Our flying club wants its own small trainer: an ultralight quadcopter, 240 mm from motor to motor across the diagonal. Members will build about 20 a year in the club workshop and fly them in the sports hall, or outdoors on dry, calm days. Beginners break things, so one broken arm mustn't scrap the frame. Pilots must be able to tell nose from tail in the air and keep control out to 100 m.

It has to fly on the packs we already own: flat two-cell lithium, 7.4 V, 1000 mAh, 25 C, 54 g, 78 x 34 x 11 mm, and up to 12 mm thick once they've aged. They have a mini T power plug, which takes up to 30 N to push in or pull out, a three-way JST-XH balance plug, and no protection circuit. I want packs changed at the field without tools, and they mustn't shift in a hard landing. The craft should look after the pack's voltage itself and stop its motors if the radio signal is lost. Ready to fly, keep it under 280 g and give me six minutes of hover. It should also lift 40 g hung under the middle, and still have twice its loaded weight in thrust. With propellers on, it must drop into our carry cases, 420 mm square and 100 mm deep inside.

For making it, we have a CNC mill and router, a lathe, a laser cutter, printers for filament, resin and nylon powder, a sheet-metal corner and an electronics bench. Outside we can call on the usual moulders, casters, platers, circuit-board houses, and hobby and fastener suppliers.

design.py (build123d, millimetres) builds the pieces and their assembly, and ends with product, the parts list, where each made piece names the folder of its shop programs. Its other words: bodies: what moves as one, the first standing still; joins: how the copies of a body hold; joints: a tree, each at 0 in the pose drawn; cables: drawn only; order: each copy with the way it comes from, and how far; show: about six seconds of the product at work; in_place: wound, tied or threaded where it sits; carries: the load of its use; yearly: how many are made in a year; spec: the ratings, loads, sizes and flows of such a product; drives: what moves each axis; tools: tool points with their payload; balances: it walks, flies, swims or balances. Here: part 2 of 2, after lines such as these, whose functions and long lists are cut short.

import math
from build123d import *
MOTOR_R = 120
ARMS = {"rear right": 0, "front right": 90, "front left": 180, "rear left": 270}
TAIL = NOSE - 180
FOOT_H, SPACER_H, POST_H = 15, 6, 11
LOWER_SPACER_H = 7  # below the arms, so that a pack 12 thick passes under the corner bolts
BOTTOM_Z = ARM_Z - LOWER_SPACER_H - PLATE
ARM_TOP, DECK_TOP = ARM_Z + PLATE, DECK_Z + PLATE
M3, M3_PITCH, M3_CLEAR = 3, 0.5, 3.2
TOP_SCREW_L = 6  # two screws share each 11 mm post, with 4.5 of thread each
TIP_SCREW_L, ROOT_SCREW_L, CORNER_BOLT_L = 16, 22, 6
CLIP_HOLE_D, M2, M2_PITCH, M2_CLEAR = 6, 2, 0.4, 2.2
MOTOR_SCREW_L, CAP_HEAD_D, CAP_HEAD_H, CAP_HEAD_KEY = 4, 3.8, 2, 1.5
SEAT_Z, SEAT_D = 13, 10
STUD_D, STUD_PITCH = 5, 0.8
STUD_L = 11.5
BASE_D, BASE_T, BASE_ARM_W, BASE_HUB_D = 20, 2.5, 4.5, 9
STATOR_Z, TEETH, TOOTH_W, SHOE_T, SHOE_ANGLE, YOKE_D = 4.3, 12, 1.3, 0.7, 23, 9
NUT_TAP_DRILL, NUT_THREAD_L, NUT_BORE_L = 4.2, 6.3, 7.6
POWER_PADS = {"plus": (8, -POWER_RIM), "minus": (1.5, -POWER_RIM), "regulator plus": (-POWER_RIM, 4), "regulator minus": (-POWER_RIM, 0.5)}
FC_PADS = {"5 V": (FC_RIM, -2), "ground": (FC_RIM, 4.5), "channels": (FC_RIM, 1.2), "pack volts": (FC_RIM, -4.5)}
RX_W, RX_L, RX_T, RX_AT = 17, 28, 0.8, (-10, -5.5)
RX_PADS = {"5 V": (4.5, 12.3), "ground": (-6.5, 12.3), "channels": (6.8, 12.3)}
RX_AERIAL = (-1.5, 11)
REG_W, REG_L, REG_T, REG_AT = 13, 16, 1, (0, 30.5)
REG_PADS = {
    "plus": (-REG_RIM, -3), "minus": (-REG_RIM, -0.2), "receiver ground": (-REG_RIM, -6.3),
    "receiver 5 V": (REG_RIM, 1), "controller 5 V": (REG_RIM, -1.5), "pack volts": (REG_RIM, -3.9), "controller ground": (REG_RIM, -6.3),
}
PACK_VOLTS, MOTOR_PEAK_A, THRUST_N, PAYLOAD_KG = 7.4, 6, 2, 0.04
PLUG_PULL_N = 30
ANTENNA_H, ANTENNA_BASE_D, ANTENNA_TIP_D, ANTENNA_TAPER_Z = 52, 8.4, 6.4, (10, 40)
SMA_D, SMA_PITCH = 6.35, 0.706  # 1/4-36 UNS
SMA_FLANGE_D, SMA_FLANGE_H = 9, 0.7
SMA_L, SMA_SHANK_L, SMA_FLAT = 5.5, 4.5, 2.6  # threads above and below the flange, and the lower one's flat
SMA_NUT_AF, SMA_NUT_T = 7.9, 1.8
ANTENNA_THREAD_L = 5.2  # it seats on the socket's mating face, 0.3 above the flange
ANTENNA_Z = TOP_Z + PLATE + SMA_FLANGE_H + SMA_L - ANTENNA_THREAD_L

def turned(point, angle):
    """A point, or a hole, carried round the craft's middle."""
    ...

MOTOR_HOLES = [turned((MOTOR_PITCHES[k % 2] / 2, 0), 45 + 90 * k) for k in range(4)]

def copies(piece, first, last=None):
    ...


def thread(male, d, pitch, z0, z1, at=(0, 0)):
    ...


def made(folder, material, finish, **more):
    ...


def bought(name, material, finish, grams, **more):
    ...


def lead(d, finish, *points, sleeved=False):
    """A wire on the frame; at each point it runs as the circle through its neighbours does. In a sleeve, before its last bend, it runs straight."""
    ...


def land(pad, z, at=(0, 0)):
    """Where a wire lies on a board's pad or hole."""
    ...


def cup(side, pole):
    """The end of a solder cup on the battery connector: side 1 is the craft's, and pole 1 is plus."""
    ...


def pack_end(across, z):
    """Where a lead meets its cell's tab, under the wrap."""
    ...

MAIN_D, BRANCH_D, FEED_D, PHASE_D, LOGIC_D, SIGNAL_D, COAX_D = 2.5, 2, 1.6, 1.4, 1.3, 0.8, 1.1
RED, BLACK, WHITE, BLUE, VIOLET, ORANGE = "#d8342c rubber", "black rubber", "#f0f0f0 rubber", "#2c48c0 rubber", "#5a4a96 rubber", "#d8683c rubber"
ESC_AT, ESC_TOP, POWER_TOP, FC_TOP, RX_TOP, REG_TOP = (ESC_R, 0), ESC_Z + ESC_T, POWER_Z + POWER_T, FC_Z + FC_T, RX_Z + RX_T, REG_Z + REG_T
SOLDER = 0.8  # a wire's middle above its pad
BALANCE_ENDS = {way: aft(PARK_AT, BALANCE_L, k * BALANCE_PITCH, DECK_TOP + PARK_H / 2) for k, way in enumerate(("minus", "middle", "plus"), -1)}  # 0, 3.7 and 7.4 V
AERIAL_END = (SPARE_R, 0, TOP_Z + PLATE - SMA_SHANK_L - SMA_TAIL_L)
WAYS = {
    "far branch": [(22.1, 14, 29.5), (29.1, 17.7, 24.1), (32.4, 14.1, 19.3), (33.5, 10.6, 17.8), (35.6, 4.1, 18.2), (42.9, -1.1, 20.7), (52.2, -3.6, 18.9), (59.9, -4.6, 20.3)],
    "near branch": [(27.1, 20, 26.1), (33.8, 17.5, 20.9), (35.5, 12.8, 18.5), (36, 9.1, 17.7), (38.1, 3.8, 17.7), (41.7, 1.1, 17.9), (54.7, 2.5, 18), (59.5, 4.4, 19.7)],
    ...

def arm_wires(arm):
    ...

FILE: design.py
def hub_wires():
    power, regulator = (lambda pad, d: land(POWER_PADS[pad], POWER_TOP + d / 2)), (lambda pad: land(REG_PADS[pad], REG_TOP + SOLDER, REG_AT))
    controller, receiver = (lambda pad: land(FC_PADS[pad], FC_TOP + SOLDER)), (lambda pad: land(RX_PADS[pad], RX_TOP + SOLDER, RX_AT))
    wires = {
        "pack plus": (MAIN_D, RED, pack_end(11, 5), cup(-1, 1)),
        "pack minus": (MAIN_D, BLACK, pack_end(14, 4), cup(-1, -1)),
        "main plus": (MAIN_D, RED, cup(1, 1), power("plus", MAIN_D)),
        "main minus": (MAIN_D, BLACK, cup(1, -1), power("minus", MAIN_D)),
        "balance minus": (PHASE_D, BLACK, pack_end(12, 8), BALANCE_ENDS["minus"]),
        "balance middle": (PHASE_D, WHITE, pack_end(10, 8), BALANCE_ENDS["middle"]),
        "balance plus": (PHASE_D, RED, pack_end(8, 7), BALANCE_ENDS["plus"]),
        "regulator plus": (FEED_D, RED, power("regulator plus", FEED_D), regulator("plus")),
        "regulator minus": (FEED_D, BLACK, power("regulator minus", FEED_D), regulator("minus")),
        "receiver 5 V": (LOGIC_D, RED, regulator("receiver 5 V"), receiver("5 V")),
        "receiver ground": (LOGIC_D, WHITE, regulator("receiver ground"), receiver("ground")),
        "controller 5 V": (LOGIC_D, BLUE, regulator("controller 5 V"), controller("5 V")),
        "controller ground": (LOGIC_D, BLACK, regulator("controller ground"), controller("ground")),
        "pack volts": (SIGNAL_D, ORANGE, regulator("pack volts"), controller("pack volts")),
        "channels": (LOGIC_D, VIOLET, receiver("channels"), controller("channels")),
        "aerial": (COAX_D, BLACK, land(RX_AERIAL, RX_TOP + 2 * SOLDER, RX_AT), AERIAL_END),
    }
    return [lead(d, colour, start, *WAYS[name], end) for name, (d, colour, start, end) in wires.items()]


TRUE_LAMINATE = "woven carbon laminate"
LAMINATE = "phenolic laminate"
CARBON, NYLON = "#242426 plastic", "#ecebe4 plastic"
MOTOR = "brushless outrunner motor 1804, 2400 KV, M5 stud, 7.4 V 6 A"
PACK = "LiPo battery 2S, 7.4 V, 1000 mAh, 25 C"
# A thread here has no hand; those of the left-hand caps and the black nuts are M5 x 0.8 left-hand
STUD = [thread(True, STUD_D, STUD_PITCH, SEAT_Z, SEAT_Z + STUD_L)]
NUT_THREAD = [thread(False, STUD_D, STUD_PITCH, 0, NUT_THREAD_L)]
SMA_THREADS = [thread(True, SMA_D, SMA_PITCH, SMA_FLANGE_H, SMA_FLANGE_H + SMA_L), thread(True, SMA_D, SMA_PITCH, 0, -SMA_SHANK_L)]
# The two kinds of motor differ only in the hand of the stud's thread, so that each tightens its nut as it runs.
CAPS = ["Left-hand rotor cap-1", "Right-hand rotor cap-1", "Left-hand rotor cap-2", "Right-hand rotor cap-2"]
PROPELLERS = ["Red clockwise propeller-1", "Black anticlockwise propeller-1", "Black clockwise propeller-1", "Red anticlockwise propeller-1"]
NUTS = ["Black nut-1", "Silver nut-1", "Black nut-2", "Silver nut-2"]
HANDS = [-1, 1, -1, 1]
ABOVE, BELOW, BEHIND = [0, 0, 1], [0, 0, -1], list(turned((1, 0, 0), TAIL))
STACK = ["Deck-1", "Power pad-1", "Power board-1", "Controller pad-1", "Flight controller-1", "Receiver pad-1", "Receiver-1"]


def stator_parts(k):
    return [f"Motor base-{k}", f"Stator core-{k}", f"Stator winding-{k}", *copies("Bearing outer ring", 2 * k - 1, 2 * k)]


def rotor_parts(k):
    return [CAPS[k - 1], f"Rotor ring-{k}", f"Rotor magnets-{k}", f"Motor shaft-{k}", f"Shaft shim-{k}", f"Shaft clip-{k}", *copies("Bearing inner ring", 2 * k - 1, 2 * k)]


def put(names, way, travel):
    return {"put": names, "from": way, "travel": travel}


def arm_steps(k, name):
    """One arm with its motor and speed controller, built aside."""
    controller = [{"put": [f"Speed controller-{k}"]}, put([f"Capacitor-{k}"], ABOVE, 10), {"put": [f"Sleeve-{k}"], "in_place": "shrunk"}]
    return [
        {"group": f"{name} controller", "steps": controller},
        {"group": f"{name} arm", "steps": [
            {"put": [f"Arm-{k}"]},
            put(stator_parts(k) + rotor_parts(k), ABOVE, 10),
            put(copies("Motor screw", 4 * k - 3, 4 * k), BELOW, 10),
            {"put": [f"Lead sleeve-{k}"], "in_place": "shrunk"},
            put([f"@{name} controller"], ABOVE, 10),
        ]},
    ]


def spin(*turns):
    """Each rotor's angle from its count of turns, in its own direction."""
    return {name: 360 * n * hand for name, n, hand in zip(ARMS, turns, HANDS)}


product = {
    "name": "Ultralight 240 mm quadcopter",
    "yearly": 20,
    "pieces": {
        "Bottom plate": made("bottom_plate", LAMINATE, CARBON),
        "Arm": made("arm", LAMINATE, CARBON),
        "Deck": made("deck", LAMINATE, CARBON),
        "Top plate": made("top_plate", LAMINATE, CARBON),
        "Silver nut": made("silver_nut", "aluminium 6061-T6", "aluminium", threads=NUT_THREAD),
        "Black nut": made("black_nut", "aluminium 6061-T6", "black anodised", threads=NUT_THREAD),
        "Speed controller": made("speed_controller", "FR4", "#2a4f9a plastic"),
        "Power board": made("power_board", "FR4", "black plastic"),
        "Flight controller": made("flight_controller", "FR4", "#15151f plastic"),
        "Receiver": made("receiver", "FR4", "#2f8f68 plastic"),
        "Regulator": made("regulator", "FR4", "black plastic"),
        "Power pad": made("power_pad", "foam", "black foam"),
        "Controller pad": made("controller_pad", "foam", "black foam"),
        "Receiver pad": made("receiver_pad", "foam", "black foam"),
        "Regulator pad": made("regulator_pad", "foam", "black foam"),
        "Plug holder": made("plug_holder", "PA12", "black plastic"),
        "Lower spacer": bought("nylon hexagon standoff M3 x 7, tapped through, 5.5 across flats", "nylon", NYLON, 0.15, threads=[thread(False, M3, M3_PITCH, 0, LOWER_SPACER_H)]),
        "Spacer": bought("nylon hexagon standoff M3 x 6, tapped through, 5.5 across flats", "nylon", NYLON, 0.13, threads=[thread(False, M3, M3_PITCH, 0, SPACER_H)]),
        "Post": bought("nylon hexagon standoff M3 x 11, tapped through, 5.5 across flats", "nylon", NYLON, 0.25, threads=[thread(False, M3, M3_PITCH, 0, POST_H)]),
        "Foot": bought("nylon hexagon standoff M3 x 15, tapped through, 5.5 across flats", "nylon", NYLON, 0.35, threads=[thread(False, M3, M3_PITCH, 0, FOOT_H)]),
        "Corner bolt": bought("nylon low-head socket screw M3 x 6, head 5.5 x 1.3", "nylon", NYLON, 0.1, threads=[thread(True, M3, M3_PITCH, 0, -CORNER_BOLT_L)]),
        "Root screw": {"bought": f"ISO7380 M3x{ROOT_SCREW_L}", "finish": "stainless steel"},
        "Tip screw": {"bought": f"ISO7380 M3x{TIP_SCREW_L}", "finish": "stainless steel"},
        "Top screw": {"bought": f"ISO7380 M3x{TOP_SCREW_L}", "finish": "stainless steel"},
        "Motor screw": {"bought": f"ISO4762 M2x{MOTOR_SCREW_L}", "finish": "blackened steel"},
        "Motor base": bought(MOTOR, "aluminium", "black anodised", 1.1, threads=[thread(False, M2, M2_PITCH, 0, BASE_T, p) for p in MOTOR_HOLES]),
        "Stator core": bought(MOTOR, "silicon steel", "#3c5a8c paint", 2.8),
        "Stator winding": bought(MOTOR, "copper", "copper", 2.2),
        "Bearing outer ring": bought(MOTOR, "bearing steel", "steel", 0.14),
        "Bearing inner ring": bought(MOTOR, "bearing steel", "steel", 0.06),
        "Motor shaft": bought(MOTOR, "hardened steel", "steel", 0.3),
        "Shaft shim": bought(MOTOR, "brass", "brass", 0.007),
        "Shaft clip": bought(MOTOR, "spring steel", "blackened steel", 0.03),
        "Rotor ring": bought(MOTOR, "steel", "black paint", 2.4),
        "Rotor magnets": bought(MOTOR, "neodymium", "nickel", 2.5),
        "Left-hand rotor cap": bought(MOTOR, "aluminium", "black anodised", 1.8, threads=STUD),
        "Right-hand rotor cap": bought(MOTOR, "aluminium", "black anodised", 1.8, threads=STUD),
        "Red clockwise propeller": bought("propeller 5030R, two blades, 131 across, 5 mm bore, red", "PA6-GF30", "#d42a44 plastic", 2.4),
        "Red anticlockwise propeller": bought("propeller 5030, two blades, 131 across, 5 mm bore, red", "PA6-GF30", "#d42a44 plastic", 2.4),
        "Black clockwise propeller": bought("propeller 5030R, two blades, 131 across, 5 mm bore, black", "PA6-GF30", "#2c2d31 plastic", 2.4),
        "Black anticlockwise propeller": bought("propeller 5030, two blades, 131 across, 5 mm bore, black", "PA6-GF30", "#2c2d31 plastic", 2.4),
        "Sleeve": bought("clear heat-shrink sleeve, 30 long", "PVC", "clear", 0.35, flexible=True),
        "Lead sleeve": bought("black heat-shrink sleeve, 5 long", "PVC", "black plastic", 0.03, flexible=True),
        "Capacitor": bought("electrolytic capacitor 100 uF 16 V, low ESR, 6.3 x 9", "aluminium", "#7b5fd0 plastic", 0.5),
        "Battery cells": bought(PACK, "lithium polymer", "#dcdae6 plastic", 52),
        "Battery wrap": bought(PACK, "PVC", "#f0bc1c plastic", 2),
        "Battery strap": bought("hook-and-loop battery strap 16 x 150, rubber faced, with buckle", "fabric", "black fabric", 2),
        "Power plug": bought("mini T battery connector, male, black, 25 A", "nylon and brass", "black plastic", 0.9),
        "Battery socket": bought("mini T battery connector, female, with spring contacts, black, 25 A", "nylon and brass", "black plastic", 0.9),
        "Balance plug": bought("JST-XH balance plug, 3 ways", "nylon", "white plastic", 0.3),
        "Balance socket": bought("JST-XH socket housing, 3 ways, without pins", "nylon", "black plastic", 0.2),
        "Antenna socket": bought("RP-SMA bulkhead socket, front mounted, with U.FL lead", "brass", "nickel", 2.5, threads=SMA_THREADS),
        "Antenna washer": bought("SMA toothed lock washer 6.4 x 9 x 0.5", "phosphor bronze", "nickel", 0.1),
        "Antenna nut": bought("thin panel nut 1/4-36, hexagon 7.9, 1.8 thick, brass", "brass", "nickel", 0.39, threads=[thread(False, SMA_D, SMA_PITCH, 0, SMA_NUT_T)]),
        "Antenna": bought("stub antenna 2.4 GHz, RP-SMA, 52 long", "TPE and brass", "#1c1c1e plastic", 4, threads=[thread(False, SMA_D, SMA_PITCH, 0, ANTENNA_THREAD_L)]),
    },
    "bodies": {"frame": ["Deck-1"], **{f"{name} rotor": [*rotor_parts(k), PROPELLERS[k - 1], NUTS[k - 1]] for k, name in enumerate(ARMS, 1)}},
    "joins": [
        *[[upper, lower, "glue"] for lower, upper in zip(STACK, STACK[1:])],
        ["Regulator pad-1", "Deck-1", "glue"],
        ["Regulator-1", "Regulator pad-1", "glue"],
        *[[f"Capacitor-{k}", f"Speed controller-{k}", "solder"] for k in range(1, 5)],  # a bead of silicone also beds each can on its supply wires
        *[[f"{sleeve}-{k}", f"Arm-{k}", "glue"] for sleeve in ("Sleeve", "Lead sleeve") for k in range(1, 5)],
        ["Battery strap-1", "Battery wrap-1", "tie"],
        ["Battery strap-1", "Bottom plate-1", "tie"],
        ["Battery socket-1", "Power plug-1", "press"],  # a push fit by hand, with its spring contacts on the blades
        ["Balance socket-1", "Deck-1", "glue"],
        ["Balance plug-1", "Balance socket-1", "snap"],
    ],
    "joints": [{"name": name, "type": "hinge", "on": "frame", "moves": f"{name} rotor", "at": list(turned((MOTOR_R, 0, ARM_TOP + STATOR_Z), angle)), "axis": [0, 0, 1]} for name, angle in ARMS.items()],
    # 2400 rpm per volt is 4 mN m per ampere: 4.5 A rated, 6 A peak, and 14,000 rpm under the propeller's load
    "drives": [{"joint": name, "by": [f"Stator core-{k}", f"Rotor magnets-{k}"], "rated": 0.018, "peak": 0.024, "speed": 84000, "brake": False} for k, name in enumerate(ARMS, 1)],
    "tools": [{"on": "Bottom plate-1", "at": [0, 0, BOTTOM_Z], "payload_kg": PAYLOAD_KG}],
    "carries": [{"on": ["Bottom plate-1"], "newtons": 10 * PAYLOAD_KG}],
    "balances": True,  # it flies
    # 7.4 V, 24 A peak: pack, 16 AWG, mini T connector, 16 AWG, power board. From there a 10 A fuse and 18 AWG to each speed controller (6 A),
    # and a 1 A fuse and 22 AWG to the regulator. The pack's own leads lie before the fuses.
    # 5 V, 0.25 A: regulator to flight controller (blue, black) and receiver (red, white). Each of the two makes its own 3.3 V.
    # Motors: three phase wires from the speed controller on the same arm, which finds the rotor by the idle phase. There is no encoder, brake or fan.
    # All four are wired alike, and each controller is set to its motor's direction. It chops the low side only, at 16 kHz.
    # Throttle: a blue wire and its ground from the flight controller to each speed controller. Gyro and accelerometer are on the flight controller.
    # Radio: antenna, coaxial lead, receiver, violet wire to the flight controller.
    # Pack voltage: an orange wire, behind the 1 A fuse, from the regulator's input to a divider on the flight controller, which averages it over 3 s.
    # Under 7.0 V it sounds its buzzer and flashes its red lamp, and won't arm; under 6.6 V it lowers all four throttles together and lands, level.
    # The speed controllers' own cut-off is switched off. The pack has no protection circuit, like every flight pack;
    # it is unplugged after each flight, and charged off the craft with its balance plug (minus, middle, plus).
    # Stop: the transmitter's arming switch or a lost signal cuts the throttle, and pulling the battery plug cuts all power.
    # Wires are soldered to each controller before its sleeve is shrunk, and from above to tinned pads in the hub, all of which stay in reach.
    "cables": [*hub_wires(), *[wire for arm in ARMS for wire in arm_wires(arm)]],
    "order": [
        *[step for k, name in enumerate(ARMS, 1) for step in arm_steps(k, name)],
        {"group": "deck", "steps": [
            {"put": ["Deck-1"]},
            put(copies("Corner bolt", 1, 4), BELOW, 10),
            put(copies("Post", 9, 12), ABOVE, 10),
            put(copies("Tip screw", 1, 4), ABOVE, 20),
            put(copies("Spacer", 9, 12), BELOW, 20),
        ]},
        {"group": "top", "steps": [
            {"put": ["Top plate-1"]},
            put(["Antenna socket-1"], ABOVE, 12),
            put(["Antenna washer-1"], BELOW, 10),
            put(["Antenna nut-1"], BELOW, 10),
            put(["Antenna-1"], ABOVE, 10),
        ]},
        {"put": ["Bottom plate-1"]},
        # Each spacer is a nut: the lower ones make studs of the root screws, and the upper ones fix each arm as it goes on.
        *[step for k in range(1, 9) for step in (put([f"Root screw-{k}"], BELOW, 25), put([f"Lower spacer-{k}"], ABOVE, 25))],
        {"put": ["Battery strap-1"], "in_place": "threaded"},  # slack until the pack is in
        *[step for k, name in enumerate(ARMS, 1) for step in (put([f"@{name} arm"], ABOVE, 25), put(copies("Spacer", 2 * k - 1, 2 * k), ABOVE, 20))],
        put(["@deck"], ABOVE, 30),
        put(copies("Post", 1, 8), ABOVE, 10),
        put(copies("Foot", 1, 4), BELOW, 10),
        *[put([name], ABOVE, 20) for name in [*STACK[1:], "Regulator pad-1", "Regulator-1", "Balance socket-1", "Plug holder-1", "Power plug-1"]],
        put(["@top"], ABOVE, 20),
        put(copies("Top screw", 1, 12), ABOVE, 10),
        put(PROPELLERS, ABOVE, 15),
        put(NUTS, ABOVE, 10),
        put(["Battery cells-1", "Battery wrap-1"], BEHIND, 85),
        put(["Balance plug-1"], BEHIND, 15),
        put(["Battery socket-1"], BEHIND, 15),
    ],
    "show": [
        {"move": spin(1, 1, 1, 1), "seconds": 1},
        {"move": spin(5, 5, 5, 5), "seconds": 1.5, "steady": True},
        {"move": spin(9, 8, 8, 9), "seconds": 1, "steady": True},
        {"move": spin(12, 11, 12, 13), "seconds": 1, "steady": True},
        {"move": spin(16, 14, 16, 16), "seconds": 1, "steady": True},
        {"move": spin(17, 15, 17, 17), "seconds": 0.8},
    ],
    "spec": {
        "grams": 245,
        "volts": PACK_VOLTS,
        "size": [None, None, ANTENNA_Z + ANTENNA_H],
        "loads": [
            *[{"on": f"Motor base-{k}", "newtons": THRUST_N, "way": ABOVE} for k in range(1, 5)],
            {"on": "Power plug-1", "newtons": PLUG_PULL_N, "way": BEHIND},
        ],
    },
}
